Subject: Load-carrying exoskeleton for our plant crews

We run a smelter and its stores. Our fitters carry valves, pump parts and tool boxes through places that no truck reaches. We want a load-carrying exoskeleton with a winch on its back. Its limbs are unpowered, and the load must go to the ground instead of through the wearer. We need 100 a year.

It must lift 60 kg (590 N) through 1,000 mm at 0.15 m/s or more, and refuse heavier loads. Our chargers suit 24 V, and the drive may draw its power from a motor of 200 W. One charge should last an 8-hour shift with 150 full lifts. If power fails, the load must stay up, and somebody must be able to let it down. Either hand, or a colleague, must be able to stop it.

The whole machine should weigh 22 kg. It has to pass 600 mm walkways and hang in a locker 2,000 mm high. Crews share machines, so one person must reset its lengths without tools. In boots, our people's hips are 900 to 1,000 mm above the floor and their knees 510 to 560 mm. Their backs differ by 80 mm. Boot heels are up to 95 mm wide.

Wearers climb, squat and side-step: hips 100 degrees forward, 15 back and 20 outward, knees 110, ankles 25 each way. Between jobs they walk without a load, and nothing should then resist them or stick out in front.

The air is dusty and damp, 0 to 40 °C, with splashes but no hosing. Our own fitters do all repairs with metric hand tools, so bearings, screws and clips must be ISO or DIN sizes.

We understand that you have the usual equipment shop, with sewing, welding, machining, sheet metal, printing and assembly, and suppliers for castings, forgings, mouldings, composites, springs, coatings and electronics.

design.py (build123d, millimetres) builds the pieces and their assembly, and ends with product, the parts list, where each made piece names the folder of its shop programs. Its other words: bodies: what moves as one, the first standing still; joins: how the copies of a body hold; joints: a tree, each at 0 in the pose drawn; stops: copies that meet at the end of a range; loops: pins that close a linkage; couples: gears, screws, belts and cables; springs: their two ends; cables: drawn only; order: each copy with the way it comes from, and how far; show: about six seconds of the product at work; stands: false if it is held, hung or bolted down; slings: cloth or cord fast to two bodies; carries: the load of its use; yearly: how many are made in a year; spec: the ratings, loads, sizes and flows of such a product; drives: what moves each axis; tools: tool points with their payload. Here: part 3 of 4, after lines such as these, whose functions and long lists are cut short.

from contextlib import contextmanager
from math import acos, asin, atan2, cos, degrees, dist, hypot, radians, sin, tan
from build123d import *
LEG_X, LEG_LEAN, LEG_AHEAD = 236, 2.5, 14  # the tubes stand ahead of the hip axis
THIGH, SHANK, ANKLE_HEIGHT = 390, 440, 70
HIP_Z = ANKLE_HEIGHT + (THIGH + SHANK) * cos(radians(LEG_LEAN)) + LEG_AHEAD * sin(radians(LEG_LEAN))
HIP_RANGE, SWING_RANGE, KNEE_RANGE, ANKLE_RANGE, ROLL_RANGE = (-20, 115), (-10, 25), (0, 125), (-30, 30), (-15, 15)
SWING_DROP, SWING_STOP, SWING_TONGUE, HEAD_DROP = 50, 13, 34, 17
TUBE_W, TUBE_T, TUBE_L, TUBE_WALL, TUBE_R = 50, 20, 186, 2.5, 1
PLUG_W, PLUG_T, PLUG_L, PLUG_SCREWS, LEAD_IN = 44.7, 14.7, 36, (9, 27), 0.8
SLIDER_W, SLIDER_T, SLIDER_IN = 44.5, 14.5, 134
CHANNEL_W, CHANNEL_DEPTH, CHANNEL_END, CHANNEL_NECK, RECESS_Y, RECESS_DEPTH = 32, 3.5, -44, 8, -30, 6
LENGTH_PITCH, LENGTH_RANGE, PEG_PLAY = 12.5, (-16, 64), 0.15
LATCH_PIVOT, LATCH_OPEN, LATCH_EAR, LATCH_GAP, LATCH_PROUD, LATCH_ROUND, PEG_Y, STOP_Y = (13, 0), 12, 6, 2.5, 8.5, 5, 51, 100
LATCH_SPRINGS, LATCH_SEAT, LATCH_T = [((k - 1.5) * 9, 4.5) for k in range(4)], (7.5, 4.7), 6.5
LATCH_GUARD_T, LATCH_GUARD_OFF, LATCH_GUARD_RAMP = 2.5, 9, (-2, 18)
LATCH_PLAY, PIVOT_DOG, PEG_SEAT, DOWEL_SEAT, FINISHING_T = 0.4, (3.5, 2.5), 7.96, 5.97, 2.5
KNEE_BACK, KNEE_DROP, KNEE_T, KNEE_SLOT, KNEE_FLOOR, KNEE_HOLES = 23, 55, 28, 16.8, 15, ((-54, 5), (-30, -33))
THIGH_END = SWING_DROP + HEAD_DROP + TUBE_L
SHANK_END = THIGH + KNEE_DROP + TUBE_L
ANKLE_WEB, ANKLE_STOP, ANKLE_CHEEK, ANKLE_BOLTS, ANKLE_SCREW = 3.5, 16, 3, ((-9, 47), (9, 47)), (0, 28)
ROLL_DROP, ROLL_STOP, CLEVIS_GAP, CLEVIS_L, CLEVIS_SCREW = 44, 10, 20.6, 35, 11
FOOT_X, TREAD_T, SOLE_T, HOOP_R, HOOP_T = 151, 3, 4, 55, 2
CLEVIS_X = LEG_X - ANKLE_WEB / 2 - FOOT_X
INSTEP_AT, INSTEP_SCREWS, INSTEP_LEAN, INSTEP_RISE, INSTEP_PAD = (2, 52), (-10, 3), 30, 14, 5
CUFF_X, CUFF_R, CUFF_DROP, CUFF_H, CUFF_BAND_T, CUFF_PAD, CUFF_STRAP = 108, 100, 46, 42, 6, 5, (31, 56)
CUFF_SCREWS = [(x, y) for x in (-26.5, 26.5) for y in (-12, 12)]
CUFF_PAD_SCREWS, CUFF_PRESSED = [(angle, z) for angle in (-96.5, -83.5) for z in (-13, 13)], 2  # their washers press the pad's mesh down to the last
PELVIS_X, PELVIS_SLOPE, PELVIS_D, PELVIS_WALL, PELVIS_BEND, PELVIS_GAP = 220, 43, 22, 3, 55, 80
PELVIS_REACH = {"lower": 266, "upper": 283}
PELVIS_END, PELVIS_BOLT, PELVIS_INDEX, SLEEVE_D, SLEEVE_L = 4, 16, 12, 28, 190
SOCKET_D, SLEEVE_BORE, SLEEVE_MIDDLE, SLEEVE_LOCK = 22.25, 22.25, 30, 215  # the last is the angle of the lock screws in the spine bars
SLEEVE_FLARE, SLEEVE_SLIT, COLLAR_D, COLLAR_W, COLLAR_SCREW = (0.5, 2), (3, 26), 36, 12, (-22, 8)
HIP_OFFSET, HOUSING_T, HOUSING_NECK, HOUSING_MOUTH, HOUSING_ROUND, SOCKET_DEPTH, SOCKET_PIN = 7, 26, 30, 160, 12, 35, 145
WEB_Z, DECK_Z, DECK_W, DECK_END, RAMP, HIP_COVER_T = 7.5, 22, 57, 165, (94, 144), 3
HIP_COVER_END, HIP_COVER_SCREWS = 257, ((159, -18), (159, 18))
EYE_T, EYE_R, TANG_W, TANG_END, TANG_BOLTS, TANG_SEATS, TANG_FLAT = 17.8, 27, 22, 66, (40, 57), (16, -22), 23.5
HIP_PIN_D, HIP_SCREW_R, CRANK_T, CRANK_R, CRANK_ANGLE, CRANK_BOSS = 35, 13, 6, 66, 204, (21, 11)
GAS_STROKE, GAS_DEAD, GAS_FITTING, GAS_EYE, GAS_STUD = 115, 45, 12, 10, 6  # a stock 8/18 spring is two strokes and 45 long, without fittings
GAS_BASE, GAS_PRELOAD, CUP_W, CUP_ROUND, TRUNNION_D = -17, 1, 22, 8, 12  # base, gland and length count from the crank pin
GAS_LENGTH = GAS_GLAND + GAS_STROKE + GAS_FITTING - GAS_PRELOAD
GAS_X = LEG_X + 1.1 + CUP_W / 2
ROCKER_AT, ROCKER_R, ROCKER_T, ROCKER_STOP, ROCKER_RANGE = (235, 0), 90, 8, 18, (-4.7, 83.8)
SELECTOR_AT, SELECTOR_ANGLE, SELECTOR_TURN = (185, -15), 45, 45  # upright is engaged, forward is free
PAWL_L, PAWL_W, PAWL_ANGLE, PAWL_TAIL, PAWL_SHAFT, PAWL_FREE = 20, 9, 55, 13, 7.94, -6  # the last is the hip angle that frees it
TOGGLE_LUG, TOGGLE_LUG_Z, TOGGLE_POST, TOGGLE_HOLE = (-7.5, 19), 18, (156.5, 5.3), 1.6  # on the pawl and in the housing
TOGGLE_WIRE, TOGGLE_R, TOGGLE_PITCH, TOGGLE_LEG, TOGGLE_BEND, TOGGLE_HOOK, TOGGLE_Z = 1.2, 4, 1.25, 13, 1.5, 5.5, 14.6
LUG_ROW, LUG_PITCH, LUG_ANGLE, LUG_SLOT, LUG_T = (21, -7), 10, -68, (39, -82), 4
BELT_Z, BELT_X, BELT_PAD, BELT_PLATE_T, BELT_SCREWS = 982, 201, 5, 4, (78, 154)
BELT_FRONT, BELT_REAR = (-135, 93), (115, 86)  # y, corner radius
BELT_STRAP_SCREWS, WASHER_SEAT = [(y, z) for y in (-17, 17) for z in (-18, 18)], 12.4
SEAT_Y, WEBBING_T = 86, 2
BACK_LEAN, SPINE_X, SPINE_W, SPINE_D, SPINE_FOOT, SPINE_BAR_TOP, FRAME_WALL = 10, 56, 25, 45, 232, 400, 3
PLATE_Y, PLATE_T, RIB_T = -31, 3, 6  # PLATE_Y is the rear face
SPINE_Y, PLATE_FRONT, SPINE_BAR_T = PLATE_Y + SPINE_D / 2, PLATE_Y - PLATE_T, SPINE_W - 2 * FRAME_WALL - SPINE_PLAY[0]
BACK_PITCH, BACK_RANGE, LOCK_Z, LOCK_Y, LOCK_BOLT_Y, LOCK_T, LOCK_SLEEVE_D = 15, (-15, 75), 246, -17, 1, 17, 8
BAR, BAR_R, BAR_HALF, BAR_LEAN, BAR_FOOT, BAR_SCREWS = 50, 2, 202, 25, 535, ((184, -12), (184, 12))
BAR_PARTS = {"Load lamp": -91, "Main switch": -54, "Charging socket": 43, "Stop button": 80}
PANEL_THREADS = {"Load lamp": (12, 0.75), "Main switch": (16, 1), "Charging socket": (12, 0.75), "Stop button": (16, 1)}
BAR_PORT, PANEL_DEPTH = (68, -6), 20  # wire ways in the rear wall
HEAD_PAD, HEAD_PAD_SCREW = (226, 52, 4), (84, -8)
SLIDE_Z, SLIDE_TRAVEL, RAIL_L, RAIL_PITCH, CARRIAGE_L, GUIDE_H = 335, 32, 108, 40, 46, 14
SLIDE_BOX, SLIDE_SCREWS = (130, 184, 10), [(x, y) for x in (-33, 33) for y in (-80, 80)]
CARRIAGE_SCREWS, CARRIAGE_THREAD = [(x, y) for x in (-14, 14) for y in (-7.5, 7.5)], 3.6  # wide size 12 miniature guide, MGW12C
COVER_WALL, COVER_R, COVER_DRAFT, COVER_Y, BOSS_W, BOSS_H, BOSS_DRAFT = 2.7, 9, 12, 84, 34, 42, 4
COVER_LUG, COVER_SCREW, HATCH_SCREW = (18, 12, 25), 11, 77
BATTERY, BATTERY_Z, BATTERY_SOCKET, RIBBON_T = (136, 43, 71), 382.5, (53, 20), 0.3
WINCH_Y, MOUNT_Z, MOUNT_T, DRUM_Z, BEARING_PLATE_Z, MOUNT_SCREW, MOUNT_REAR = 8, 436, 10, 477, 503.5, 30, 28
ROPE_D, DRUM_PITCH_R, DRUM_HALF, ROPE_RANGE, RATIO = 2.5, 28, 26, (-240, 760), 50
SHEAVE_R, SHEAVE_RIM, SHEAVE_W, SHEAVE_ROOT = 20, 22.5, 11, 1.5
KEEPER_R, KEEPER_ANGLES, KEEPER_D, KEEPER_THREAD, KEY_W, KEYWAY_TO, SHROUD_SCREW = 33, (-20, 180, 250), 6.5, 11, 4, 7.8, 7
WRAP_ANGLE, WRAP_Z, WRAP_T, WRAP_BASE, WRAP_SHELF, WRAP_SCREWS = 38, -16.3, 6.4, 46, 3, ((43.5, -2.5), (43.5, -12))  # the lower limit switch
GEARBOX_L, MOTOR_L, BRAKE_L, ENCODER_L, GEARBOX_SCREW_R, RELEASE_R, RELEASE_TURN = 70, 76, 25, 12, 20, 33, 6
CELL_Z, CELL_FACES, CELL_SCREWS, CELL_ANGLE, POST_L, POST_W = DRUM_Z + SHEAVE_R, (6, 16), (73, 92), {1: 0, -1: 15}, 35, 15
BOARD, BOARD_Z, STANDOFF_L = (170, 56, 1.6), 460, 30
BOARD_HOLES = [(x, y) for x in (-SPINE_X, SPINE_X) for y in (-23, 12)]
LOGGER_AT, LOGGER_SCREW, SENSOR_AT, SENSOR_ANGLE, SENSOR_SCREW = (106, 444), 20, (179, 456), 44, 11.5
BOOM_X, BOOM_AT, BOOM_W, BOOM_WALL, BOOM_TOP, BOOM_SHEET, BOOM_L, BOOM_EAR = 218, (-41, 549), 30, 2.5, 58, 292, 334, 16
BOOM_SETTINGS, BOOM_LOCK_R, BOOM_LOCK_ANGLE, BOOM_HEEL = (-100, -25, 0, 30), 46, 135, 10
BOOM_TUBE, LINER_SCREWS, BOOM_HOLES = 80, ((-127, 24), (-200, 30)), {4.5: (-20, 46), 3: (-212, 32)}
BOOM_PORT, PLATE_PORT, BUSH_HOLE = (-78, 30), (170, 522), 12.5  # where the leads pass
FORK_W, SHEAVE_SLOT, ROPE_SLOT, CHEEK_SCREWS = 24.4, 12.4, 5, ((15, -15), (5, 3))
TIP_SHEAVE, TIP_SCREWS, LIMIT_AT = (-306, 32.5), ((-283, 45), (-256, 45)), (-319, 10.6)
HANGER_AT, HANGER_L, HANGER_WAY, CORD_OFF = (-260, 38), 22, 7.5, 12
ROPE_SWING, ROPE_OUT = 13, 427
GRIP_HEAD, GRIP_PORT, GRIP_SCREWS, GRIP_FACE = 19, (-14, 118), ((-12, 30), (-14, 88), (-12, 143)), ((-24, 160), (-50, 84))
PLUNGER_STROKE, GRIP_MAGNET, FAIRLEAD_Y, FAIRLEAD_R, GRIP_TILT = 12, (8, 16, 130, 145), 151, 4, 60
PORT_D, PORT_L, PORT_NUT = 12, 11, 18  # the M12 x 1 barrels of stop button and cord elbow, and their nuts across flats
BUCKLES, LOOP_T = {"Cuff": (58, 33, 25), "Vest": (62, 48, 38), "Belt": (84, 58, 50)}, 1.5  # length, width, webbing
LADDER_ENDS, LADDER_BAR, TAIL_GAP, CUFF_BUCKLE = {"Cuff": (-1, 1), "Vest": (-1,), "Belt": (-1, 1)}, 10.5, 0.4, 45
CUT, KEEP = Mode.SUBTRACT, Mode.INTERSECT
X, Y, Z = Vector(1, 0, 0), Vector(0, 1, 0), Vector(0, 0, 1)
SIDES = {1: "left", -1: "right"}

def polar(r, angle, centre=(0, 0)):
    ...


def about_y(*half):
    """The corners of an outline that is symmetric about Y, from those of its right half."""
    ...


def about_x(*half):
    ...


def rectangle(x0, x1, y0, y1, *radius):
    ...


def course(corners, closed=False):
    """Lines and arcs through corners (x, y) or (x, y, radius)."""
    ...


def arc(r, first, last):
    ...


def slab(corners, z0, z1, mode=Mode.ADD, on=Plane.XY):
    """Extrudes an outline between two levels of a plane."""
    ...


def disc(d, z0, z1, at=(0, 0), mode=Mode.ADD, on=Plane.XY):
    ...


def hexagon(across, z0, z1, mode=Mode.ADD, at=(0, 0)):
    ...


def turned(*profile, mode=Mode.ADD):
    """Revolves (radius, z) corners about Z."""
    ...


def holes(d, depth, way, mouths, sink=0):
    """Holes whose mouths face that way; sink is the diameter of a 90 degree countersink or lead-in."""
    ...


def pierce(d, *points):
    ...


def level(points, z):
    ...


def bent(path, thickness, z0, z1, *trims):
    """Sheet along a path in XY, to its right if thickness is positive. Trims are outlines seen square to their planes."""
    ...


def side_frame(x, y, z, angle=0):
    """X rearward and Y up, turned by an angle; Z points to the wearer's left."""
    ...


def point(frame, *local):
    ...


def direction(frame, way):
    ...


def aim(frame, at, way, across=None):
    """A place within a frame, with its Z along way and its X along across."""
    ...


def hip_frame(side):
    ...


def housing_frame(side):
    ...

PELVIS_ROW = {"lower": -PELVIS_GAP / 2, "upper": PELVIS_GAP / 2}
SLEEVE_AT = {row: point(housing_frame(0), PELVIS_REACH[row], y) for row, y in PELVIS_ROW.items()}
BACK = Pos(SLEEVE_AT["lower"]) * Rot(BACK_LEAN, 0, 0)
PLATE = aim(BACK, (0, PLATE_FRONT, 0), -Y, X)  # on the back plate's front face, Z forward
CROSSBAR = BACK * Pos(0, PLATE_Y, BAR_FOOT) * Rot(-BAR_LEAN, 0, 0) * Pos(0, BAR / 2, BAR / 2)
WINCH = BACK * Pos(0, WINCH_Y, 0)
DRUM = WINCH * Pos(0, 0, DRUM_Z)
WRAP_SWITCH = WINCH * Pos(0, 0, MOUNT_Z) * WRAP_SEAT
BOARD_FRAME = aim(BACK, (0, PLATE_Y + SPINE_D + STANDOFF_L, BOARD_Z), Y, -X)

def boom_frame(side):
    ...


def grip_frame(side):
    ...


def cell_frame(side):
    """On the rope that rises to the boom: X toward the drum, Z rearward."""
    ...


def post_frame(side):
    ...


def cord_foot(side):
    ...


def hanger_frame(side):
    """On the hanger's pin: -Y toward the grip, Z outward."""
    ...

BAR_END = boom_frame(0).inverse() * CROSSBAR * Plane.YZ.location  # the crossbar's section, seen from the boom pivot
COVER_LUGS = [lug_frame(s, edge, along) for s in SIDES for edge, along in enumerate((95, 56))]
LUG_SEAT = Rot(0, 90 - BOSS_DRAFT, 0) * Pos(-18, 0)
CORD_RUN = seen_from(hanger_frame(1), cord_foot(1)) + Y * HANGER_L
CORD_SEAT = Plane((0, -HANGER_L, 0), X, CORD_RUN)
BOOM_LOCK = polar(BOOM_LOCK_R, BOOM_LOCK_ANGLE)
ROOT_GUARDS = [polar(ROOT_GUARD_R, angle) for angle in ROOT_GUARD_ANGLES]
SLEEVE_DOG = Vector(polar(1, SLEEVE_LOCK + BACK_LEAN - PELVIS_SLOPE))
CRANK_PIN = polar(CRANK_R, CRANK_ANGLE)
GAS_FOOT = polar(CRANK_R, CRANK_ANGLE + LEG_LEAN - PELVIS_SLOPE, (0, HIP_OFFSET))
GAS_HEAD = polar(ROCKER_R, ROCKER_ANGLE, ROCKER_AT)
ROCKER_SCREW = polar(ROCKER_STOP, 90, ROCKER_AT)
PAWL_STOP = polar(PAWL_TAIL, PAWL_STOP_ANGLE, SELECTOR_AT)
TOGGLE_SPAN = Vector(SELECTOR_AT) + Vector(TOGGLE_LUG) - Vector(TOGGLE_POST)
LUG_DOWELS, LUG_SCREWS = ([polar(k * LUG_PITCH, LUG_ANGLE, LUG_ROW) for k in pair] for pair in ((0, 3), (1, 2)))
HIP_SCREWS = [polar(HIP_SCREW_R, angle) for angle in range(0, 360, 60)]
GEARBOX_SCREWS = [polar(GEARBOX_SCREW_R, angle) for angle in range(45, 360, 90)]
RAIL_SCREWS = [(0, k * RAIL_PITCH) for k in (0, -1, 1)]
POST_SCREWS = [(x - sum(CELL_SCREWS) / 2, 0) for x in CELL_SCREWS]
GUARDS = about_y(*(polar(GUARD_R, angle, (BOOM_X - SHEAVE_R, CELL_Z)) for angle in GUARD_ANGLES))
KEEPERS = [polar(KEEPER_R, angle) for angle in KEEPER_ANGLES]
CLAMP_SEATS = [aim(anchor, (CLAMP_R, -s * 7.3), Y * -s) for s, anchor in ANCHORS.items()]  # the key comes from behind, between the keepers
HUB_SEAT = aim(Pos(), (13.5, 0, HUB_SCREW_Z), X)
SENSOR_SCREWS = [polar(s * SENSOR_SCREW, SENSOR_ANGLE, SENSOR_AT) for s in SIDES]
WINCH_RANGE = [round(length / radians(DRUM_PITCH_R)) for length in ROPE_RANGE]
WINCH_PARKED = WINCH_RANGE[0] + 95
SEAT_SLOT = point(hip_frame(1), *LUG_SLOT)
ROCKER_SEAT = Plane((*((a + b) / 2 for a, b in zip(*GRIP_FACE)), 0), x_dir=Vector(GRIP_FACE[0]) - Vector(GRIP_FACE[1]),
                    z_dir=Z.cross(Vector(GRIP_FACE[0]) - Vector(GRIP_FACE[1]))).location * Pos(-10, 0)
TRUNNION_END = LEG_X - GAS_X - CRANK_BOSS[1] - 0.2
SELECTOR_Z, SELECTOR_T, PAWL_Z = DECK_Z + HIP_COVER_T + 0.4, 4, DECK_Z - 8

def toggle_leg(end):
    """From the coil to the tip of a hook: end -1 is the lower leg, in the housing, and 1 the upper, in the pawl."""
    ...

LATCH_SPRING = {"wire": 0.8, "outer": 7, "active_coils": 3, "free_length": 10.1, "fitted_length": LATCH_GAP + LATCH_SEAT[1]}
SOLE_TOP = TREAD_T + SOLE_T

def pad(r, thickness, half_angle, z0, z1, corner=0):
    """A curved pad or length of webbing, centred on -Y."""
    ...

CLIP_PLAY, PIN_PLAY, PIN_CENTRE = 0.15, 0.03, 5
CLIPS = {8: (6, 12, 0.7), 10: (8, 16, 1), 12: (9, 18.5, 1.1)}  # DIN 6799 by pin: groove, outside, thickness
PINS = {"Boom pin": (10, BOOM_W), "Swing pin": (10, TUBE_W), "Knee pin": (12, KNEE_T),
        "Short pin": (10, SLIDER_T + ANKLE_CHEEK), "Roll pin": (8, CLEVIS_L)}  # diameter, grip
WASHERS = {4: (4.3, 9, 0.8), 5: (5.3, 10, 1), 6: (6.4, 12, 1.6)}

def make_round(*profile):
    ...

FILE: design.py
def make_guide_carriage():
    with BuildPart() as carriage:
        slab(rectangle(-20, 20, -CARRIAGE_L / 2, CARRIAGE_L / 2), 3.4, GUIDE_H)
        slab(about_y((12.05, 0), (12.05, 5), (11.05, 6), (12.05, 7), (12.05, 8.55)), -RAIL_L, RAIL_L, CUT, Plane.XZ)
        holes(3, CARRIAGE_THREAD, Z, level(CARRIAGE_SCREWS, GUIDE_H))
    return carriage.part


MOTOR_END = -GEARBOX_L - MOTOR_L
BRAKE_END, RELEASE_Z = MOTOR_END - BRAKE_L, MOTOR_END - 15


def make_gearbox_housing():
    with BuildPart() as housing:
        turned((6.03, 3), (15.98, 3), (15.98, 0), (26, 0), (26, -GEARBOX_L), (10, -GEARBOX_L), (10, -62), (21, -62), (21, -16), (6.03, -16))
        holes(5, 10, Z, level(GEARBOX_SCREWS, 0))
    return housing.part


def make_gearbox_output():
    with BuildPart() as output:
        turned((0, 32), (5.5, 32), (5.99, 31.5), (5.99, -16.1), (20, -16.1), (20, -61.9), (4.5, -61.9), (4.5, -40), (0, -40))
        slab(about_x((3.5, KEY_W / 2 - 0.01), (7, KEY_W / 2 - 0.01)), 14, 30, CUT)  # P9
    return output.part


def make_motor_stator():
    return make_round((4.03, -GEARBOX_L), (28.5, -GEARBOX_L), (28.5, MOTOR_END), (4.03, MOTOR_END), (4.03, MOTOR_END + 10),
                      (14.5, MOTOR_END + 10), (14.5, -GEARBOX_L - 10), (4.03, -GEARBOX_L - 10))


def make_motor_rotor():
    """With the sun shaft, the brake disc and the encoder disc."""
    steps = ((4, -40.5), (14, -GEARBOX_L - 10.1), (4, MOTOR_END + 10.1), (20, MOTOR_END - 4.1), (4, MOTOR_END - 7.9), (11, BRAKE_END - 4), (0, BRAKE_END - 6))
    return make_round(*(c for (r0, _), (r, z) in zip(((0, 0), *steps), steps) for c in ((r0, z), (r, z))))


def make_brake():
    with BuildPart() as brake:
        turned((4.5, MOTOR_END), (25, MOTOR_END), (25, BRAKE_END), (4.5, BRAKE_END), (4.5, MOTOR_END - 8),
               (21, MOTOR_END - 8), (21, MOTOR_END - 4), (4.5, MOTOR_END - 4))
        for s in SIDES:
            holes(4.06, 6, Y * s, [(0, s * 25, RELEASE_Z)])
    return brake.part

def make_brake_lever():
    """The yoke of the brake's hand release."""
    low, high = RELEASE_Z - 3, RELEASE_Z + 3
    with BuildPart() as lever:
        bent(arc(25.8, 80, 280), 2.5, low, high)
        slab(about_x((-27, 5), (-RELEASE_R - 5, 5, 4)), low, high)
        for s in SIDES:
            disc(4, s * 20, s * 27, (0, RELEASE_Z), on=Plane.XZ)
        holes(4, 6, Z, [(-RELEASE_R, 0, high)])
    return lever.part


def make_release_knob():
    with BuildPart() as knob:
        disc(4, -6, 0)
        disc(6, -52, -6)
        with Locations((0, 0, -57.7)):
            Sphere(8)
    return knob.part


def make_encoder():
    return make_round((12, BRAKE_END), (15, BRAKE_END), (15, BRAKE_END - ENCODER_L), (0, BRAKE_END - ENCODER_L), (0, BRAKE_END - 7), (12, BRAKE_END - 7))


def make_case(w, h, t, radius=0, screw=None):
    with BuildPart() as case:
        slab(rectangle(-w / 2, w / 2, -h / 2, h / 2, *([radius] if radius else [])), 0, t)
        if screw:
            holes(3, 7, -Z, level(about_y(screw), 0))
    return case.part


def make_air_sensor():
    with BuildPart() as sensor:
        add(make_case(30, 14, 20, 2, (SENSOR_SCREW, 0)))
        disc(BUSH_HOLE - 0.5, -PLATE_T - 1, 0)
    return sensor.part


def make_battery():
    with BuildPart() as battery:
        add(make_case(BATTERY[0], BATTERY[2], BATTERY[1], 4))
        fillet(battery.edges().filter_by(Plane.XY), 3)
    return battery.part


def make_load_cell():
    with BuildPart() as cell:
        slab(rectangle(SHEAVE_R - 8, CELL_SCREWS[1] + 7, -8, 8), *CELL_FACES)
        pierce(11, (42, 0), (51, 0))
        pierce(6, (SHEAVE_R, 0))
        pierce(5.3, *((x, 0) for x in CELL_SCREWS))
    return cell.part


def make_standoff():
    with BuildPart() as standoff:
        hexagon(5.5, 0, STANDOFF_L)
        disc(3, -6, 0)
        holes(3, 8, Z, [(0, 0, STANDOFF_L)])
    return standoff.part


def make_panel_part(name, cap, high):
    """A lamp, switch or socket with a threaded barrel."""
    r = PANEL_THREADS[name][0] / 2
    return make_round((0, -PANEL_DEPTH), (r - 1, -PANEL_DEPTH), (r - 1, -6), (r, -6), (r, 0), (r + 2, 0), (r + 2, 2), (r - 2, 2), (r - 2, high / 2),
                      (cap / 2, high / 2), (cap / 2, high, min(high / 3, 4)), (0, high))


def make_rocker_switch():
    with BuildPart() as switch:
        slab(rectangle(-15, 15, -6, 6), -13, 0)
        slab(rectangle(-23, 23, -9, 9, 3), 0, 2)
        slab(about_y((20, 2), (20, 7, 1), (2, 4)), -7, 7, on=Plane.XZ)
        slab(rectangle(-10, 10, -7.5, 7.5), -6, -3.8)
    return switch.part


def make_wrap_switch():
    """Its roller rides across the left rope's wraps, and drops 1.6 onto the bare drum when only the two dead turns are left."""
    roller = DRUM_PITCH_R + ROPE_D / 2 + 2.4
    with BuildPart() as switch:
        slab(rectangle(WRAP_BASE - 10, WRAP_BASE, -17, 2.8), -WRAP_T / 2, WRAP_T / 2)
        bent(course([(WRAP_BASE - 9, -15), (WRAP_BASE - 11.5, -15, 1), (roller + 1.5, 0)]), 0.4, -1.5, 1.5)
        disc(4.8, -1.6, 1.6, (roller, 0))
        pierce(2.4, *WRAP_SCREWS)
    return switch.part


def make_cord_elbow():
    with BuildPart() as elbow:
        turned((0, -PORT_L), (PORT_D / 2, -PORT_L), (PORT_D / 2, 0), (8, 0), (8, CORD_OFF + 8, 3), (0, CORD_OFF + 8))
        disc(19, -16, -2, (0, CORD_OFF), on=Plane.XZ)
    return elbow.part


def make_grip_stop():
    """A latching stop button under the thumb"""
    return make_round((0, -PORT_L), (PORT_D / 2, -PORT_L), (PORT_D / 2, 0), (8, 0), (8, 1.5), (4, 1.5), (4, 3), (10, 3), (10, 6, 2), (0, 6))


def make_coiled_cord():
    turns, length = 44, CORD_RUN.length
    ribs = [(10 if k % 2 else 8, k * length / turns / 2) for k in range(2 * turns + 1)]
    return make_round((5, 0), *ribs, (5, length))


def make_rope_terminal():
    with BuildPart() as terminal:
        turned((0, 17), (2.5, 17), (2.5, 11), (4.5, 11), (4.5, 5), (2.5, 5), (2.5, 0), (1.6, 0), (1.6, -26), (7, -26, 2), (7, -38, 2), (0, -38))
        with Locations(Plane.XZ.location * Pos(0, -44)):
            Torus(7, 2)
    return terminal.part


def make_carabiner():
    with BuildPart() as hook:
        with BuildLine() as line:
            add(course(about_y((20, -82, 17), (8, 0, 9)), closed=True))
        with BuildSketch(Plane(line.wire() @ 0, z_dir=line.wire() % 0)):
            Circle(3.5)
        sweep()
        gate = Plane((14, -41, 0), z_dir=(-12, 82, 0))
        disc(11, -16, 4, on=gate)  # the gate's locking sleeve
    return hook.part


def make_buckle(size):
    length, width, webbing = BUCKLES[size]
    x, y, slot = length / 2, width / 2, webbing / 2 + 0.5
    reach = {s: x - (LADDER_BAR + 4.5 if s in LADDER_ENDS[size] else 7) for s in SIDES}
    with BuildPart() as buckle:
        slab(rectangle(-x, x, -y, y, 4), 0, 4)
        slab(rectangle(2 - reach[-1], reach[1] - 2, -y, y, 3), 4, 4 + width / 8)
        for s in SIDES:
            slab(rectangle(s * reach[s], s * (x - 3), -slot, slot), 0, 4, CUT)
            slab(rectangle(-0.25 * x, 0.3 * x, s * (y - 3), s * (y + 3), 2.5), 0, 20, CUT)
        for s in LADDER_ENDS[size]:
            disc(3.9, -slot, slot, (s * (x - LADDER_BAR), 2), on=Plane.XZ)
            slab(rectangle(s * (x - 3), s * x, -slot, slot), 0, TAIL_GAP + WEBBING_T - LOOP_T, CUT)  # the end bar bears on the tail
    return buckle.part


def make_ladder_strap():
    r = HOOP_R + HOOP_T + WEBBING_T
    with BuildPart() as strap:
        add(pad(r, 2.5, 45, -9.5, 9.5, 8))
        for angle in range(-112, -54, 4):
            slab([polar(r + 1.5, angle), polar(r + 3, angle), polar(r + 3, angle + 3.6)], -10, 10, CUT)
    return strap.part


def make_ratchet_buckle():
    r = HOOP_R + HOOP_T + WEBBING_T
    with BuildPart() as ratchet:
        add(pad(r, 7, 14, -13, 13, 2))
        add(pad(r + 7, 3, 11, -10, 10, 4))
        add(pad(r - 1, 3.5, 20, -9.7, 9.7), mode=CUT)
    return ratchet.part


# ---------------------------------------------------------------- The copies, in the order of assembly
PLACES, BODIES, JOINS, STEPS = {}, {"back": []}, [], [[]]
JOINTS, STOPS, LOOPS, SPRINGS, COUPLES = [], [], [], [], []


def put(name, body, place, way=Z, travel=40, together=False, **joins):
    """Places a copy, which comes in from that way of its own frame, and joins it to other copies."""
    PLACES.setdefault(name, []).append(place)
    copy = f"{name}-{len(PLACES[name])}"
    BODIES.setdefault(body, []).append(copy)
    JOINS.extend([copy, other, kind] for kind, others in joins.items() for other in ([others] if isinstance(others, str) else others))
    if together:
        STEPS[-1][-1]["put"].append(copy)
    else:
        step(copy, direction(place, way), travel)
    return copy


def step(copy, way, travel):
    first = not any("put" in s for s in STEPS[-1])
    STEPS[-1].append({"put": [copy]} if first else {"put": [copy], "from": way, "travel": travel})


@contextmanager
def group(name, way, travel):
    """What is put inside is built aside, and then comes in as one."""
    STEPS.append([])
    yield
    steps = STEPS.pop()
    STEPS[-1].append({"group": name, "steps": steps})
    step("@" + name, way, travel)


def several(name, body, places, travel=40, **joins):
    return [put(name, body, place, Z, travel, k > 0, **joins) for k, place in enumerate(places)]


def screws(kind, d, length, body, frame, way, seats):
    """Screws in metal that have no lock nut go in with medium thread locker, which no join lists"""
    return several(f"{kind} screw M{d}x{length}", body, [aim(frame, at, way) for at in seats], length + 2)


def washer(d, body, seat):
    """Gives the place on top of the washer."""
    put(f"Washer M{d}", body, seat, travel=10)
    return seat * Pos(0, 0, WASHERS[d][2])


def capped(length, body, seat):
    """An M5 screw over a large washer."""
    put("Large washer M5", body, seat, travel=10)
    screws("Button", 5, length, body, seat, Z, [(0, 0, 1.2)])


def strapped(length, body, seat):
    """An M4 screw over a large washer, which spreads its hold on fabric."""
    put("Large washer M4", body, seat, travel=10)
    screws("Button", 4, length, body, seat, Z, [(0, 0, 1)])


def pin(name, body, head):
    d, grip = PINS[name]
    shaft = put(name, body, head, Z, grip + 6)
    put(f"E-clip {CLIPS[d][0]}", body, head * Pos(0, 0, -grip - CLIP_PLAY - 0.02 - CLIPS[d][2]), X, d + 2, snap=shaft)


def joint(name, kind, on, frame, way, limits=None, moves=None, **more):
    JOINTS.append({"name": name, "type": kind, "on": on, "moves": moves or name, "at": frame.position, "axis": direction(frame, way),
                   **({"range": limits} if limits else {}), **more})


def stop(name, at, *between):
    STOPS.append({"joint": name, "at": at, "between": between})


def sheave(name, on, frame, way, spacers=True):
    with group(name, direction(frame, way), 60):
        wheel = put("Sheave", name, frame)
        put("Bearing 6800 outer ring", name, frame * Pos(0, 0, -2.5), travel=10, press=wheel, snap=wheel)
        inner = put("Bearing 6800 inner ring", on, frame * Pos(0, 0, -2.5), together=True)
        for s in SIDES if spacers else ():
            put("Sheave spacer", on, aim(frame, (0, 0, s * 2.5), Z * s), travel=10)
        if not spacers:
            put("Sheave axle", on, frame, travel=10, press=inner)
    joint(name, "hinge", on, frame, Z)


def plunger(name, on, seat):
    body = put("Plunger body", on, seat, travel=35)
    joint(name, "slide", on, seat, Z, (0, PLUNGER_STROKE), holds_by=[body, put("Plunger pin", name, seat, together=True)])


def threaded(copy):
    STEPS[-1][-1] = {"put": [copy], "in_place": "threaded"}


def vest_loop(seat, strap):
    """Holds the plain end of the vest buckle on that seat."""
    threaded(put("Vest loop", "vest", aim(seat, (BUCKLES["Vest"][0] / 2 - 3, 0), -Y, X), sew=strap))


def place_back_frame():
    with group("back frame", Z, 0):
        bar = put("Crossbar", "back", CROSSBAR)
        put("Handle", "back", aim(CROSSBAR, (0, 0, BAR / 2), -Y, X), Y, weld=bar)  # all TIG
        tubes = [put("Spine tube", "back", BACK * Pos(s * SPINE_X, 0), -Z, weld=bar) for s in SIDES]  # on two mandrels of the jig
        plate = put("Back plate", "back", PLATE, weld=tubes)
        for s in SIDES:
            put("Back rib", "back", aim(PLATE, (0, 0, RIB_T / 2), Z * s, X * s), Z * s, weld=plate)
    for s, side in SIDES.items():
        with group(f"{side} shoulder", X * s, 40):
            block = put(f"Shoulder block {side}", "back", boom_frame(s))
            several("Dowel 6x18", "back", [aim(boom_frame(s), at, Z * s) for at in level(ROOT_GUARDS, -s * FORK_W / 2)], 20, press=block)
        screws("Button", 5, 12, "back", CROSSBAR, -Y, [(s * x, -BAR / 2, z) for x, z in BAR_SCREWS])
        put("Shoulder cheek", "back", boom_frame(s) * Pos(0, 0, s * (FORK_W + SHEAVE_SLOT) / 4), Z * s)
        screws("Button", 5, 20, "back", boom_frame(s) * BAR_END, Z * s, level(CHEEK_SCREWS, s * FORK_W / 2))
    face = aim(CROSSBAR, (0, -BAR / 2, 0), -Y, X)
    put("Head pad", "back", face)
    several("Finishing washer", "back", [face * Pos(*at, HEAD_PAD[2]) for at in about_y(HEAD_PAD_SCREW)])
    screws("Countersunk", 3, 10, "back", face, Z, level(about_y(HEAD_PAD_SCREW), HEAD_PAD[2] + FINISHING_T))
    slide = PLATE * Pos(0, SLIDE_Z)
    put("Guide rail", "back", slide)
    carriage = put("Guide carriage", "vest", slide, together=True)
    screws("Cap", 4, 8, "back", slide, Z, level(RAIL_SCREWS[1:], 4))
    screws("Cap", 4, 8, "back", slide, Z, level(RAIL_SCREWS[:1], 4))
    STEPS[-1][-1]["aside"] = {carriage: direction(slide, Y * SLIDE_TRAVEL)}
    housing = put("Slide housing", "back", slide)
    screws("Countersunk", 3, 14, "back", slide, Z, level(SLIDE_SCREWS, SLIDE_BOX[2]))
    joint("vest slide", "slide", "back", slide * Pos(0, 0, 5.5), Y, (-SLIDE_TRAVEL, SLIDE_TRAVEL), "vest", holds_by="hand")
    for s in SIDES:
        stop("vest slide", s * SLIDE_TRAVEL, carriage, housing)


def place_winch():
    flange, top = WINCH * Pos(0, 0, MOUNT_Z), WINCH * Pos(0, 0, BEARING_PLATE_Z)
    with group("winch", direction(BACK, Y), 100):
        for k, (name, body) in enumerate(GEARMOTOR.items()):
            put(name, body, flange, together=k > 0)
        put("Winch mount", "back", flange)
        screws("Countersunk", 5, 16, "back", flange, Z, level(GEARBOX_SCREWS, MOUNT_T))
        put("Drum key", "drum", aim(flange, (3.5, 0, 22), X, Z), travel=10, press="Gearbox output-1")
        several("Rope keeper", "back", [flange * Pos(*at, MOUNT_T) for at in KEEPERS])
        screws("Cap", 4, 16, "back", flange, -Z, KEEPERS)
        with group("drum", direction(BACK, Z), 70):  # it stands on the anvil while a sleeve, through the plate, presses the inner ring on
            drum = put("Drum", "drum", DRUM)
            with group("drum bearing", direction(BACK, Z), 20):
                seat = put("Bearing plate", "back", top)
                put("Bearing 6804 outer ring", "back", top, -Z, 12, press=seat)
                put("Bearing 6804 inner ring", "drum", top, together=True, press=drum)
        screws("Countersunk", 4, 16, "back", top, Z, level(KEEPERS, MOUNT_T))
        put("Set screw M4x6", "drum", DRUM * HUB_SEAT, travel=25)  # last, so that no thrust is locked into the bearings
    screws("Button", 5, 12, "back", PLATE, Z, [(s * MOUNT_SCREW, z + MOUNT_T / 2) for s in SIDES for z in (MOUNT_Z, BEARING_PLATE_Z)])
    joint("winch", "hinge", "back", flange, Z, WINCH_RANGE, "drum")
    joint("rotor", "hinge", "back", flange * Pos(0, 0, -GEARBOX_L - MOTOR_L / 2), Z)
    joint("brake release", "hinge", "back", flange * Pos(0, 0, RELEASE_Z), -Y, (0, RELEASE_TURN), holds_by=["Brake-1", "Brake lever-1"])
    COUPLES.append({"follows": "rotor", "drive": "winch", "ratio": RATIO, "between": ["Motor rotor-1", "Gearbox output-1"], "unit": True})
    several("Guard pin", "back", [aim(PLATE, (*at, -PLATE_T), -Z) for at in GUARDS])
    screws("Button", 3, 8, "back", PLATE, Z, GUARDS)
    for s, side in SIDES.items():
        cell, post = cell_frame(s), post_frame(s)[0]
        put(f"Cell post {side}", "back", post)
        screws("Button", 5, 10, "back", post, -Z, level(POST_SCREWS, -PLATE_T))
        with group(f"{side} load cell", direction(cell, X + Z) - direction(BACK, Z) * 0.5, 60):
            put("Load cell", "back", cell)
            sheave(f"{side} cell sheave", "back", cell * Pos(SHEAVE_R, 0), -Z, spacers=False)
            screws("Button", 6, 20, "back", washer(6, "back", aim(cell, (SHEAVE_R, 0, -2.5), -Z)), Z, [(0, 0)])
        screws("Cap", 5, 16, "back", cell, Z, [(x, 0, CELL_FACES[1]) for x in CELL_SCREWS])


def place_electrics():
    for s, name in zip(SIDES, ("Logging computer", "Dump resistor")):
        x, z = s * LOGGER_AT[0], LOGGER_AT[1]
        put(name, "back", aim(BACK, (x, PLATE_Y, z), Y, X), travel=60)
        screws("Button", 3, 8, "back", PLATE, Z, [(x + t * LOGGER_SCREW, z) for t in SIDES])
    put("Air sensor", "back", aim(PLATE * Pos(*SENSOR_AT, -PLATE_T) * Rot(0, 0, SENSOR_ANGLE), (0, 0), -Z, X))  # its head looks out forward
    screws("Button", 3, 8, "back", PLATE, Z, SENSOR_SCREWS)
    several("Cable bush", "back", [PLATE * Pos(*at) for at in about_y(PLATE_PORT)], 10, snap="Back plate-1")
    for name, x in BAR_PARTS.items():
        put(name, "back", CROSSBAR * Pos(x, 0, BAR / 2), travel=24)
    several("Grommet", "back", [aim(CROSSBAR, (x, BAR / 2, z), Y) for x, z in about_y(BAR_PORT)], 10, snap="Crossbar-1")


def place_board():
    """After the ropes are reeved, from the grips to the drum."""
    several("Set screw M4x6", "drum", [DRUM * seat for seat in CLAMP_SEATS], 30)
    flange = WINCH * Pos(0, 0, MOUNT_Z)
    with group("drum shroud", direction(flange, Y), 40):
        put("Drum shroud", "back", flange)
        put("Lower limit switch", "back", WRAP_SWITCH, X, 20)
        screws("Cap", 2, 12, "back", WRAP_SWITCH, Z, level(WRAP_SCREWS, WRAP_T / 2))
        several("Nut M2", "back", [aim(WRAP_SWITCH, at, -Z) for at in level(WRAP_SCREWS, -WRAP_T / 2 - WRAP_SHELF)], 6)
    screws("Button", 3, 8, "back", flange, Y, level(about_y((SHROUD_SCREW, MOUNT_REAR + 3)), MOUNT_T / 2))
    several("Standoff", "back", [BOARD_FRAME * Pos(*at, -STANDOFF_L) for at in BOARD_HOLES])
    put("Winch board", "back", BOARD_FRAME)
    screws("Button", 3, 8, "back", BOARD_FRAME, Z, level(BOARD_HOLES, BOARD[2]))


def place_spine():
    with group("pelvic beam", direction(BACK, -Z), 190):
        rows, bars = [side_frame(*at, PELVIS_SLOPE) for at in SLEEVE_AT.values()], []
        sleeves = several("Pelvic sleeve", "pelvis", rows)
        for s, name in zip(SIDES, ("Spine bar", "Spine bar floating")):  # retaining compound takes up the play
            bars.append(put(name, "pelvis", aim(BACK, (s * SPINE_X, 0, 0), X, Y), Z * s, 60, glue=sleeves))
            several("Sleeve screw", "pelvis", [aim(row, SLEEVE_DOG * (SLEEVE_D / 2) + Z * s * SPINE_X, SLEEVE_DOG) for row in rows], 12)
    for s, side in SIDES.items():
        block = aim(BACK, (s * (SPINE_X + SPINE_W / 2), LOCK_Y, LOCK_Z), X * s, Y)
        sleeve = put("Lock sleeve", "back", block * Pos(LOCK_BOLT_Y - LOCK_Y, 0, -SPINE_W), travel=30)
        put("Lock block", "back", block)
        screws("Cap", 5, 45, "back", block, Z, [(LOCK_BOLT_Y - LOCK_Y, 0, LOCK_T - 5)])
        put("Lock nut M5", "back", washer(5, "back", aim(block, (LOCK_BOLT_Y - LOCK_Y, 0, -SPINE_W), -Z)), travel=9)
        plunger(f"{side} back lock", "back", block * Pos(0, 0, LOCK_T))
    joint("back length", "slide", "back", BACK * Pos(SPINE_X, SPINE_Y, SLIDE_Z), -Z, BACK_RANGE, "pelvis",
          after={f"{side} back lock": PLUNGER_STROKE for side in SIDES.values()}, holds_by=["Plunger pin-1", bars[0]])
    for end in BACK_RANGE:
        stop("back length", end, bars[1], sleeve)


def place_cover():
    hatch = aim(BACK, (0, COVER_Y, BATTERY_Z), Y, -X)
    several("Cover lug", "back", COVER_LUGS)
    several("Button screw M4x10", "back", [aim(lug, (-COVER_SCREW, 0, -PLATE_T), -Z) for lug in COVER_LUGS], 12)
    with group("cover", direction(BACK, Y), 120):
        box = put("Battery box", "back", hatch)
        several("Insert M4", "back", [hatch * Pos(s * HATCH_SCREW, 0, -COVER_WALL) for s in SIDES], 10, press=box)  # knurled, melted in
        put("Cover", "back", BACK, Y, 120, glue=box)
    for lug in COVER_LUGS:
        screws("Button", 4, 10, "back", lug * LUG_SEAT, Z, [(0, 0, COVER_WALL)])
    # Pulled down, the knob lets a load down without power; the motor then brakes it through the dump resistor.
    put("Release knob", "brake release", WINCH * Pos(-RELEASE_R, 0, MOUNT_Z + RELEASE_Z + 3), -Z, 55)
    with group("battery", direction(hatch, Z), 50):
        put("Battery", "back", hatch * Pos(0, 0, -BATTERY[1] - 0.4))
        put("Pull ribbon", "back", aim(hatch, (0, 0), X, Y), travel=90, glue=box)
    put("Battery hatch", "back", hatch)
    screws("Button", 4, 12, "back", hatch, Z, level(about_y((HATCH_SCREW, 0)), 3))


def place_boom(s, side):
    boom, grip, hook, root, hand = f"{side} boom", f"{side} grip", f"{side} hook", boom_frame(s), grip_frame(s)
    fairlead = f"{side} fairlead"
    sheave(f"{side} root sheave", "back", root, -X)
    with group(boom, Z - Y, 110):
        channel = put(f"Boom {side}", boom, root)
        with group(f"{side} tip", -Y, 50):
            tip = put("Boom tip", boom, root)
            put("Limit sensor", boom, aim(root, (LIMIT_AT[0], 23.5, -s * LIMIT_AT[1]), -Y), travel=30, glue=tip)
            hanger = put("Cord hanger", f"{side} hanger", hanger_frame(s), -Y)
            put("Dowel 4x24", boom, root * Pos(*HANGER_AT, -12), travel=30)
        for t in SIDES:
            screws("Button", 4, 8, boom, root, Z * t, level(TIP_SCREWS, t * BOOM_W / 2))
        put("Cable bush", boom, aim(root, (*BOOM_PORT, -s * BOOM_W / 2), Z * -s), travel=10, snap=channel)
        put("Boom liner", boom, root, -Y, 50)
        for t in SIDES:
            several("Liner screw", boom, [aim(root, at, Z * t) for at in level(LINER_SCREWS, t * BOOM_W / 2)], 15)
        sheave(f"{side} tip sheave", boom, root * Pos(*TIP_SHEAVE), -Y)
        pin("Boom pin", boom, aim(root, (*TIP_SHEAVE, s * BOOM_W / 2), Z * s, -X))
    pin("Boom pin", "back", aim(root, (0, 0, s * (BOOM_W / 2 + 0.05)), Z * s, -X))
    put("Thin nut M12", boom, aim(root, (*BOOM_LOCK, s * (BOOM_W / 2 - BOOM_WALL)), Z * -s, -X - Y), X, 50)
    plunger(f"{side} boom lock", boom, aim(root, (*BOOM_LOCK, s * BOOM_W / 2), Z * s))
    joint(boom, "hinge", "back", root, -Z, (BOOM_SETTINGS[0], BOOM_SETTINGS[-1]), holds_by=[BODIES[f"{side} boom lock"][0], f"Shoulder block {side}-1"],
          after={"winch": WINCH_PARKED, f"{side} boom lock": PLUNGER_STROKE, f"{side} hanger": BOOM_SETTINGS[-1], grip: GRIP_TILT})
    for end in (BOOM_SETTINGS[0], BOOM_SETTINGS[-1]):
        stop(boom, end, channel, f"Shoulder block {side}-1")
    joint(f"{side} hanger", "hinge", boom, root * Pos(*HANGER_AT), Z, slack=True)
    coil = hanger_frame(s) * CORD_SEAT.location
    cord = put("Coiled cord", f"{side} hanger", coil, travel=15, glue=hanger)

    def half_shell(t):
        """The cord's elbow or the stop button is screwed into its nut while the grip is open."""
        half, port = put(f"Grip shell {SIDES[t]}", grip, hand), aim(hand, (*GRIP_PORT, t * GRIP_HEAD), Z * t, X * t)
        put("Thin nut M12", grip, aim(port, (0, 0, -3), -Z, X), travel=20)
        put("Cord elbow" if t == s else "Grip stop", grip, port * Rot(0, 0, -t * ROPE_SWING), travel=PORT_L + 4)
        return half

    with group(grip, -Z, 40):
        shell = half_shell(-1)
        put("Magnet", grip, aim(hand, (0, 0), Y, Z), X, glue=shell)
        put("Rope terminal", hook, aim(hand, (0, 0, 0), Y, Z), X)
        put("Carabiner", hook, hand * Pos(0, -45.5), together=True)
        put("Fairlead", fairlead, aim(hand, (0, FAIRLEAD_Y), Y, Z), X)
        put("Rocker switch", grip, hand * ROCKER_SEAT, direction(ROCKER_SEAT.inverse(), Z))
        with group(f"{grip} lid", direction(hand, Z), 40):
            half_shell(1)
        several("Tapping screw", grip, [hand * Pos(*at, 7) for at in GRIP_SCREWS])
    SPRINGS.append({"copy": cord, "from": [f"{side} hanger", coil.position], "to": [grip, cord_foot(s)]})
    joint(f"{side} rope", "cord", boom, hand * Pos(0, ROPE_OUT), -Y, [angle * radians(DRUM_PITCH_R) for angle in WINCH_RANGE], fairlead)
    joint(grip, "hinge", fairlead, hand * Pos(0, FAIRLEAD_Y), -Z, (-GRIP_TILT, GRIP_TILT), slack=True)
    joint(hook, "hinge", grip, hand * Pos(0, 8), Y)
    COUPLES.append({"follows": f"{side} rope", "drive": "winch", "ratio": radians(DRUM_PITCH_R), "drum": "Drum-1"})

def place_hip(s, side):
    hip, rocker, selector, frame, pivot = f"{side} hip", f"{side} rocker", f"{side} selector", housing_frame(s), hip_frame(s)
    out, eye, barrel = Z * s, frame * Pos(0, HIP_OFFSET), f"{side} spring tube"
    mouths = {t: aim(side_frame(*at, PELVIS_SLOPE), out * (SLEEVE_L - COLLAR_W) / 2, Z * -t, X * t) for t, at in zip(SIDES, SLEEVE_AT.values())}
    for k, (t, mouth) in enumerate(mouths.items(), 1):
        put("Sleeve collar", "pelvis", mouth, out * -t, 20, clamp=f"Pelvic sleeve-{k}")
    with group(hip, X * s, 110):
        # A fixture holds the tubes as the sleeves will while they are bonded in. Only then are the pin holes drilled and reamed, through both.
        housing = put(f"Hip housing {side}", "pelvis", frame)
        for row, y in PELVIS_ROW.items():
            tube = put(f"Pelvic tube {row}", "pelvis", aim(frame, (PELVIS_REACH[row], y), out, X), X, glue=housing)
            put("Dowel 6x28", "pelvis", aim(frame, (SOCKET_PIN, y, -s * 14), out), travel=30, press=[housing, tube])
        dowel = put("Dowel 6x12", "pelvis", aim(frame, (*PAWL_STOP, s * WEB_Z), out), travel=15, press=housing)
        shaft = frame * Pos(*SELECTOR_AT)
        pawl = put(f"Pawl {side}", selector, shaft, out)
        tips = [point(toggle_leg(end), TOGGLE_LEG, 2 - TOGGLE_HOOK) for end in (-1, 1)]
        toggle = aim(frame, (*TOGGLE_POST, s * TOGGLE_Z), Z, TOGGLE_SPAN) * Pos(-tips[0].X, -tips[0].Y)
        post, lug = (point(toggle, x, y, s * z) for x, y, z in tips)
        hairpin = put(f"Toggle spring {side}", "pelvis", toggle, out, 15)
        swing = frame * Pos(*ROCKER_AT, s * (HOUSING_T / 2 + DECK_Z) / 2)
        with group(rocker, X * s, 20):
            arm = put("Rocker", rocker, swing)
            put("Bush 10x8", rocker, swing * Pos(0, 0, -4), travel=12, press=arm)
        put("Stop sleeve", "pelvis", aim(frame, (*ROCKER_SCREW, s * HOUSING_T / 2), out), travel=12)
        put("Hip cover", "pelvis", frame * Pos(0, 0, s * (DECK_Z + HIP_COVER_T / 2)), out)
        face = s * (DECK_Z + HIP_COVER_T)
        screws("Button", 4, 10, "pelvis", frame, out, level(HIP_COVER_SCREWS, face))
        screws("Button", 4, 18, "pelvis", frame, out, [(*ROCKER_SCREW, face)])
        pin("Short pin", "pelvis", aim(frame, (*ROCKER_AT, face), out, X))
        put("Selector lever", selector, shaft * Pos(0, 0, s * (SELECTOR_Z + SELECTOR_T / 2)) * Rot(0, 0, SELECTOR_ANGLE), out)
        screws("Button", 4, 8, selector, washer(4, selector, aim(shaft, (0, 0, s * (SELECTOR_Z + SELECTOR_T)), out)), Z, [(0, 0)])
        with group(f"{side} hip eye", X * -s, 30):
            seat = put("Hip eye", "pelvis", eye)
            for t in SIDES:
                put("Hip bush", "pelvis", aim(eye, (0, 0, t * EYE_T / 2), Z * t), travel=12, press=seat)
        screws("Cap", 5, 45, "pelvis", frame, Y, [(x, TANG_SEATS[0]) for x in TANG_BOLTS])
        several("Lock nut M5", "pelvis", [aim(frame, (x, TANG_SEATS[1]), -Y) for x in TANG_BOLTS], 12)
        put("Hip pin", hip, aim(pivot, (0, 0, -s * CRANK_T), out, X), -Z)
        with group(f"{side} knuckle", X * s, 40):
            knuckle = put(f"Hip knuckle {side}", hip, pivot)
            put("Crank bush", hip, aim(pivot, CRANK_PIN, out), travel=15, press=knuckle)
            several("Dowel 6x10", hip, [aim(pivot, at, out) for at in level(LUG_DOWELS, s * (0.5 - CRANK_T))], 12, press=knuckle)
        screws("Countersunk", 4, 16, hip, pivot, out, HIP_SCREWS)
        spring = aim(frame, (*GAS_FOOT, s * (GAS_X - PELVIS_X)), Z, Vector(GAS_HEAD) - Vector(GAS_FOOT))
        head = washer(6, rocker, aim(spring, (GAS_LENGTH, 0, -s * (GAS_EYE / 2 + WASHERS[6][2])), out))
        with group(f"{side} gas spring", X * s, 20):
            unit = [put("Gas spring tube", barrel, spring), put("Gas spring rod", f"{side} spring rod", spring, together=True)]
            put("Spring cup", barrel, aim(spring, (0, 0), out, X), -X)
        put("Shoulder screw", rocker, head, travel=22)
        capped(10, barrel, aim(spring, (0, 0, s * TRUNNION_END), -out))
    for at in SLEEVE_AT.values():  # the bolts that set the width
        sleeve = side_frame(s * PELVIS_BOLT, at.Y, at.Z, PELVIS_SLOPE)
        screws("Cap", 5, 40, "pelvis", sleeve, -X, [(-SLEEVE_MIDDLE / 2, 0)])
        put("Lock nut M5", "pelvis", aim(sleeve, (SLEEVE_MIDDLE / 2, 0), X), travel=12)
    several("Cap screw M5x16", "pelvis", [aim(mouth, COLLAR_SCREW, Y) for mouth in mouths.values()], 18)
    SPRINGS.append({"copy": hairpin, "from": ["pelvis", post], "to": [selector, lug]})
    # Upright, the tooth already bears on the engaged pawl: the gas spring gives 21 N m, 36 at 30 degrees and 51 at 80.
    # It has 3 of its stroke left when the hip meets its stop. The selector is worked with the leg drawn a little back.
    extended = {f"{side} gas spring": -GAS_PRELOAD}
    joint(hip, "hinge", "pelvis", eye, -Z, HIP_RANGE, after={selector: SELECTOR_TURN, **extended}, holds_by="hand")
    joint(selector, "hinge", "pelvis", shaft * Pos(0, 0, s * DECK_Z), Z, (0, SELECTOR_TURN), after={hip: PAWL_FREE, **extended}, holds_by=[hairpin, pawl])
    # Engaged, the gas spring's load presses the rocker's tooth into the pawl; free, the rocker follows the hip
    joint(rocker, "hinge", "pelvis", swing, -Z, ROCKER_RANGE, after={selector: SELECTOR_TURN, **extended}, holds_by="load")
    joint(f"{side} spring eye", "hinge", hip, spring, Z, moves=barrel)
    # The gas spring doesn't lock: its pressure holds it out
    joint(f"{side} gas spring", "slide", barrel, spring * Pos(GAS_LENGTH / 2, 0), -X, (-GAS_PRELOAD, GAS_STROKE - GAS_PRELOAD), f"{side} spring rod",
          after={rocker: 0}, holds_by=unit)
    LOOPS.append({"between": [f"{side} spring rod", rocker], "at": point(spring, GAS_LENGTH, 0), "axis": X})
    for end in HIP_RANGE:
        stop(hip, end, knuckle, seat)
    for end in (0, SELECTOR_TURN):
        stop(selector, end, pawl, dowel)


def place_telescope(limb, body, frame, slider, slider_place, fit_slider=None):
    """A tube on its plug, with slider, pull-out stop and latch. The frame lies at the tube's lower end, Z outward."""
    latch, inner, moving = f"{limb} latch", -TUBE_T / 2, f"{limb} slider"
    tube = put("Leg tube", body, frame, -Y, 45)
    screws("Button", 5, 16, body, frame, -Z, [(0, TUBE_L - y, inner) for y in PLUG_SCREWS])
    with group(moving, direction(frame, -Y), SLIDER_IN + 10):
        member = put(slider, moving, slider_place)
        key = put("Stop key", body, frame * Pos(0, 0, inner + TUBE_WALL), -Z)
        if fit_slider:
            fit_slider(member)
    put("Finishing washer", body, aim(frame, (0, STOP_Y, inner), -Z), travel=10)
    screws("Countersunk", 3, 8, body, frame, -Z, [(0, STOP_Y, inner - FINISHING_T)])
    with group(latch, direction(frame, -Z), 40):
        lever = put("Latch lever", latch, frame)
        peg = put("Latch peg", latch, frame * Pos(0, PEG_Y, inner), travel=20, press=lever, stake=lever)
        for coil in (aim(frame, at, -Z) for at in level(LATCH_SPRINGS, inner)):
            SPRINGS.append({"copy": put("Latch spring", body, coil, -Z, 10), "from": [body, coil.position],
                            "to": [latch, point(coil, 0, 0, LATCH_SPRING["fitted_length"])]})
    for t in SIDES:
        put("Pivot screw", latch, aim(frame, (t * (TUBE_W / 2 + LATCH_PLAY), *LATCH_PIVOT), X * t), travel=10)
    joint(latch, "hinge", body, frame * Pos(0, *LATCH_PIVOT), -X, (0, LATCH_OPEN))
    joint(f"{limb} length", "slide", body, frame * Pos(0, PEG_Y), -Y, LENGTH_RANGE, moving, after={latch: LATCH_OPEN}, holds_by=[peg, member])
    stop(latch, 0, lever, tube)
    stop(f"{limb} length", LENGTH_RANGE[1], member, key)


def place_foot(s, side, ankle):
    foot, floor = f"{side} foot", Pos(s * FOOT_X, ankle.position.Y)
    roll, rivet = floor * Pos(s * CLEVIS_X, 0, ANKLE_HEIGHT - ROLL_DROP), floor * Pos(0, *INSTEP_AT)
    sole = put(f"Sole plate {side}", foot, floor * Pos(0, 0, TREAD_T))
    put("Heel hoop", foot, floor, weld=sole)  # TIG
    clevis = put("Foot clevis", foot, floor * Pos(s * CLEVIS_X, 0, SOLE_TOP))
    screws("Button", 5, 12, foot, floor, -Z, [(s * CLEVIS_X, t * CLEVIS_SCREW, TREAD_T) for t in SIDES])
    put("Tread", foot, aim(floor, (0, 0, TREAD_T / 2), Z * s, X * s), Z * -s, glue=sole)
    arch = rivet * Rot(180 - INSTEP_LEAN, 0, 0)
    crown = arch * Pos(0, INSTEP_RISE)
    with group(f"{side} instep", direction(arch, Y), 60):
        straps = several("Instep strap", foot, [aim(crown, (0, 0), Z * t, X * t) for t in SIDES])
        put("Instep pad", foot, crown * Rot(0, 0, 180), Y, sew=straps[0])
        put("Ladder strap", foot, crown * Rot(0, 0, 180), -Y, sew=straps[1])  # each is sewn to one strap; the binding opens between them
        put("Ratchet buckle", foot, crown * Rot(0, 0, 155), together=True, sew=straps[0])
    for t in SIDES:  # the low heads lie inside, next to the boot
        seats = [aim(arch, (t * (HOOP_R + HOOP_T + WEBBING_T), y), X * t) for y in INSTEP_SCREWS]
        screws("Button", 4, 10, foot, arch, X * -t, [(t * HOOP_R, y) for y in INSTEP_SCREWS])
        several("Large washer M4", foot, seats, 10)
        several("Lock nut M4", foot, [seat * Pos(0, 0, 1) for seat in seats], 10)
    upright = side_frame(*point(roll, 0, 0, ROLL_DROP))
    with group(f"{side} connector", Z, 30):
        connector = put("Ankle connector", f"{side} ankle", upright)
        put("Bush 10x10", f"{side} ankle", upright * Pos(0, 0, -5), travel=15, press=connector)
        for y in (-10, 0):
            put("Bush 8x10", f"{side} ankle", aim(roll, (0, y), Y), travel=25, press=connector)
    pin("Roll pin", foot, aim(roll, (0, -CLEVIS_L / 2), -Y, X * s))
    joint(f"{side} ankle", "hinge", f"{side} shank slider", upright, Z, ANKLE_RANGE)
    joint(f"{side} ankle roll", "hinge", f"{side} ankle", roll, Y, ROLL_RANGE, foot, holds_by="hand")
    for end in ROLL_RANGE:
        stop(f"{side} ankle roll", end, clevis, connector)


def place_cuff(s, side, frame):
    body, clamp = f"{side} thigh slider", frame * Pos(0, -CUFF_DROP)
    cuff = aim(clamp, (0, 0, CUFF_X - LEG_X), Y, Z * s)
    put("Cuff bracket", body, clamp)
    with group(f"{side} cuff", X * -s, 40):
        put("Cuff band", body, aim(cuff, (0, 0), Z * s, X * s))
        front = put("Cuff front pad", body, cuff, Y)
        for angle, z in CUFF_PAD_SCREWS:
            strapped(8, body, aim(cuff, (*polar(CUFF_R - CUFF_PRESSED, angle), z), polar(-1, angle)))
        with group(f"{side} cuff strap", direction(cuff, Z), 60):
            girth = cuff * Rot(0, 0, s * CUFF_BUCKLE)
            put("Cuff buckle", body, aim(girth, (0, CUFF_R + WEBBING_T + LOOP_T, sum(CUFF_STRAP) / 2), Y, X))
            threaded(strap := put("Cuff strap", body, girth, sew=front))
        put("Cuff rear pad", body, cuff * Rot(0, 0, 180), Y, sew=strap)
        for t in SIDES:
            put("Strap keeper", body, cuff * Rot(0, 0, t * 37), -Y, 10, sew=strap)
            put("Keeper frame", body, cuff * Rot(0, 0, t * 37), -Y, 10, sew=strap)
    inner = -SLIDER_T / 2 - CUFF_BAND_T
    screws("Button", 4, 16, body, clamp, -Z, level(CUFF_SCREWS[1::2], inner))
    put("Latch guard", body, aim(clamp, (0, 0, inner), -X, Y), Z * -s, 70)
    screws("Button", 4, 18, body, clamp, -Z, level(CUFF_SCREWS[::2], inner - LATCH_GUARD_T))


def place_leg(s, side):
    thigh, shank, hip = f"{side} thigh", f"{side} shank", f"{side} hip"
    line = hip_frame(s) * Pos(-LEG_AHEAD, 0)
    swing, knee = line * Pos(0, -SWING_DROP), line * Pos(KNEE_BACK, -THIGH)
    upper, lower, ankle = (aim(line, (0, -drop), Z * s, X * s) for drop in (THIGH_END, SHANK_END, THIGH + SHANK))

    def knee_bushes(slider):
        for t in SIDES:
            put("Knee bush", f"{thigh} slider", aim(knee, (0, 0, t * SLIDER_T / 2), Z * t), travel=10, press=slider)

    with group(f"{side} leg", direction(line, -Y), 30):
        head = put("Thigh head", thigh, swing)
        for t in SIDES:
            put("Bush 10x10", thigh, aim(swing, (t * (SWING_TONGUE / 2 - 10), 0), X * t), travel=15, press=head)
        place_telescope(thigh, thigh, upper, f"Thigh slider {side}", line * Pos(0, -THIGH_END), knee_bushes)
        place_cuff(s, side, upper)
        with group(shank, direction(line, -Y), 70):
            fork = put("Knee fork", shank, line * Pos(0, -THIGH))
            put("Knee bumper", shank, line * Pos(0, -THIGH), Y, 70, glue=fork)
            place_telescope(shank, shank, lower, "Shank slider", lower)
            with group(f"{side} foot", X * -s, 50):
                place_foot(s, side, ankle)
            put("Ankle cheek", f"{shank} slider", aim(ankle, (0, 0, -SLIDER_T / 2), -Z, -X), Y, 30)
            for length, seats in ((16, [ANKLE_SCREW]), (25, ANKLE_BOLTS)):
                screws("Button", 4, length, f"{shank} slider", ankle, -Z, level(seats, -SLIDER_T / 2 - ANKLE_CHEEK))
            several("Lock nut M4", f"{shank} slider", [ankle * Pos(*at, SLIDER_T / 2) for at in ANKLE_BOLTS], 10)
            capped(6, f"{shank} slider", aim(lower, (0, RECESS_Y, CHANNEL_DEPTH + RECESS_DEPTH - SLIDER_T / 2), -Z))
            pin("Short pin", f"{shank} slider", aim(ankle, (0, 0, SLIDER_T / 2), Z, X))
        pin("Knee pin", shank, aim(knee, (0, 0, s * KNEE_T / 2), Z * s, X))
    pin("Swing pin", hip, aim(swing, (TUBE_W / 2, 0), X, -Y))
    put("Seat lug", hip, hip_frame(s) * Pos(0, 0, s * LUG_T / 2), Z * s)
    screws("Button", 5, 10, hip, hip_frame(s), Z * s, level(LUG_SCREWS, s * LUG_T))
    joint(f"{side} side swing", "hinge", hip, swing, X * -s, SWING_RANGE, thigh, after={f"{SIDES[-s]} side swing": SWING_RANGE[1]})
    joint(f"{side} knee", "hinge", f"{thigh} slider", knee, Z, KNEE_RANGE, shank, holds_by="hand")
    for end in SWING_RANGE:
        stop(f"{side} side swing", end, head, f"Hip knuckle {side}-1")
    for end in KNEE_RANGE:  # on one leg the load holds the knee straight with 12 N m, which is 400 N on the toe
        stop(f"{side} knee", end, fork, f"Thigh slider {side}-1")


def place_belt():
    waist, seat = Pos(0, 0, BELT_Z), Pos(0, 0, SEAT_SLOT.Z)
    inner = PELVIS_X - HOUSING_T / 2 - BELT_PLATE_T
    buckle = put("Belt buckle", "left hip", aim(seat, (0, SEAT_Y + WEBBING_T + LOOP_T), Y, X))
    for k, (s, side) in enumerate(SIDES.items(), 1):
        threaded(put("Seat strap", f"{side} hip", aim(seat, (0, 0), Z * s, X * s), tie=[f"Seat lug-{k}", buckle]))  # looped and sewn at the lug
    put("Seat pad", "left hip", aim(seat, (0, SEAT_Y), -Y, X), sew="Seat strap-1")
    with group("belt", -Z - Y * 2, 250):
        put("Belt buckle", "pelvis", aim(waist, (0, BELT_FRONT[0] - WEBBING_T - LOOP_T), -Y, X))
        threaded(webbing := put("Belt webbing", "pelvis", waist))
        for s in SIDES:
            put("Belt pad", "pelvis", aim(waist, (0, 0), Z * s, X * s), -X, 30, sew=webbing)
            put("Belt plate", "pelvis", side_frame(s * (inner + BELT_PLATE_T / 2), 0, HIP_Z), Z * s)
            for y, z in BELT_STRAP_SCREWS:  # in the plate's own threads, which leaves no nuts to hold
                strapped(8, "pelvis", aim(waist, (s * BELT_X, y, z), X * -s))
    for s in SIDES:
        screws("Button", 5, 12, "pelvis", housing_frame(s), Z * -s, [(x, 0, s * (inner - PELVIS_X)) for x in BELT_SCREWS])
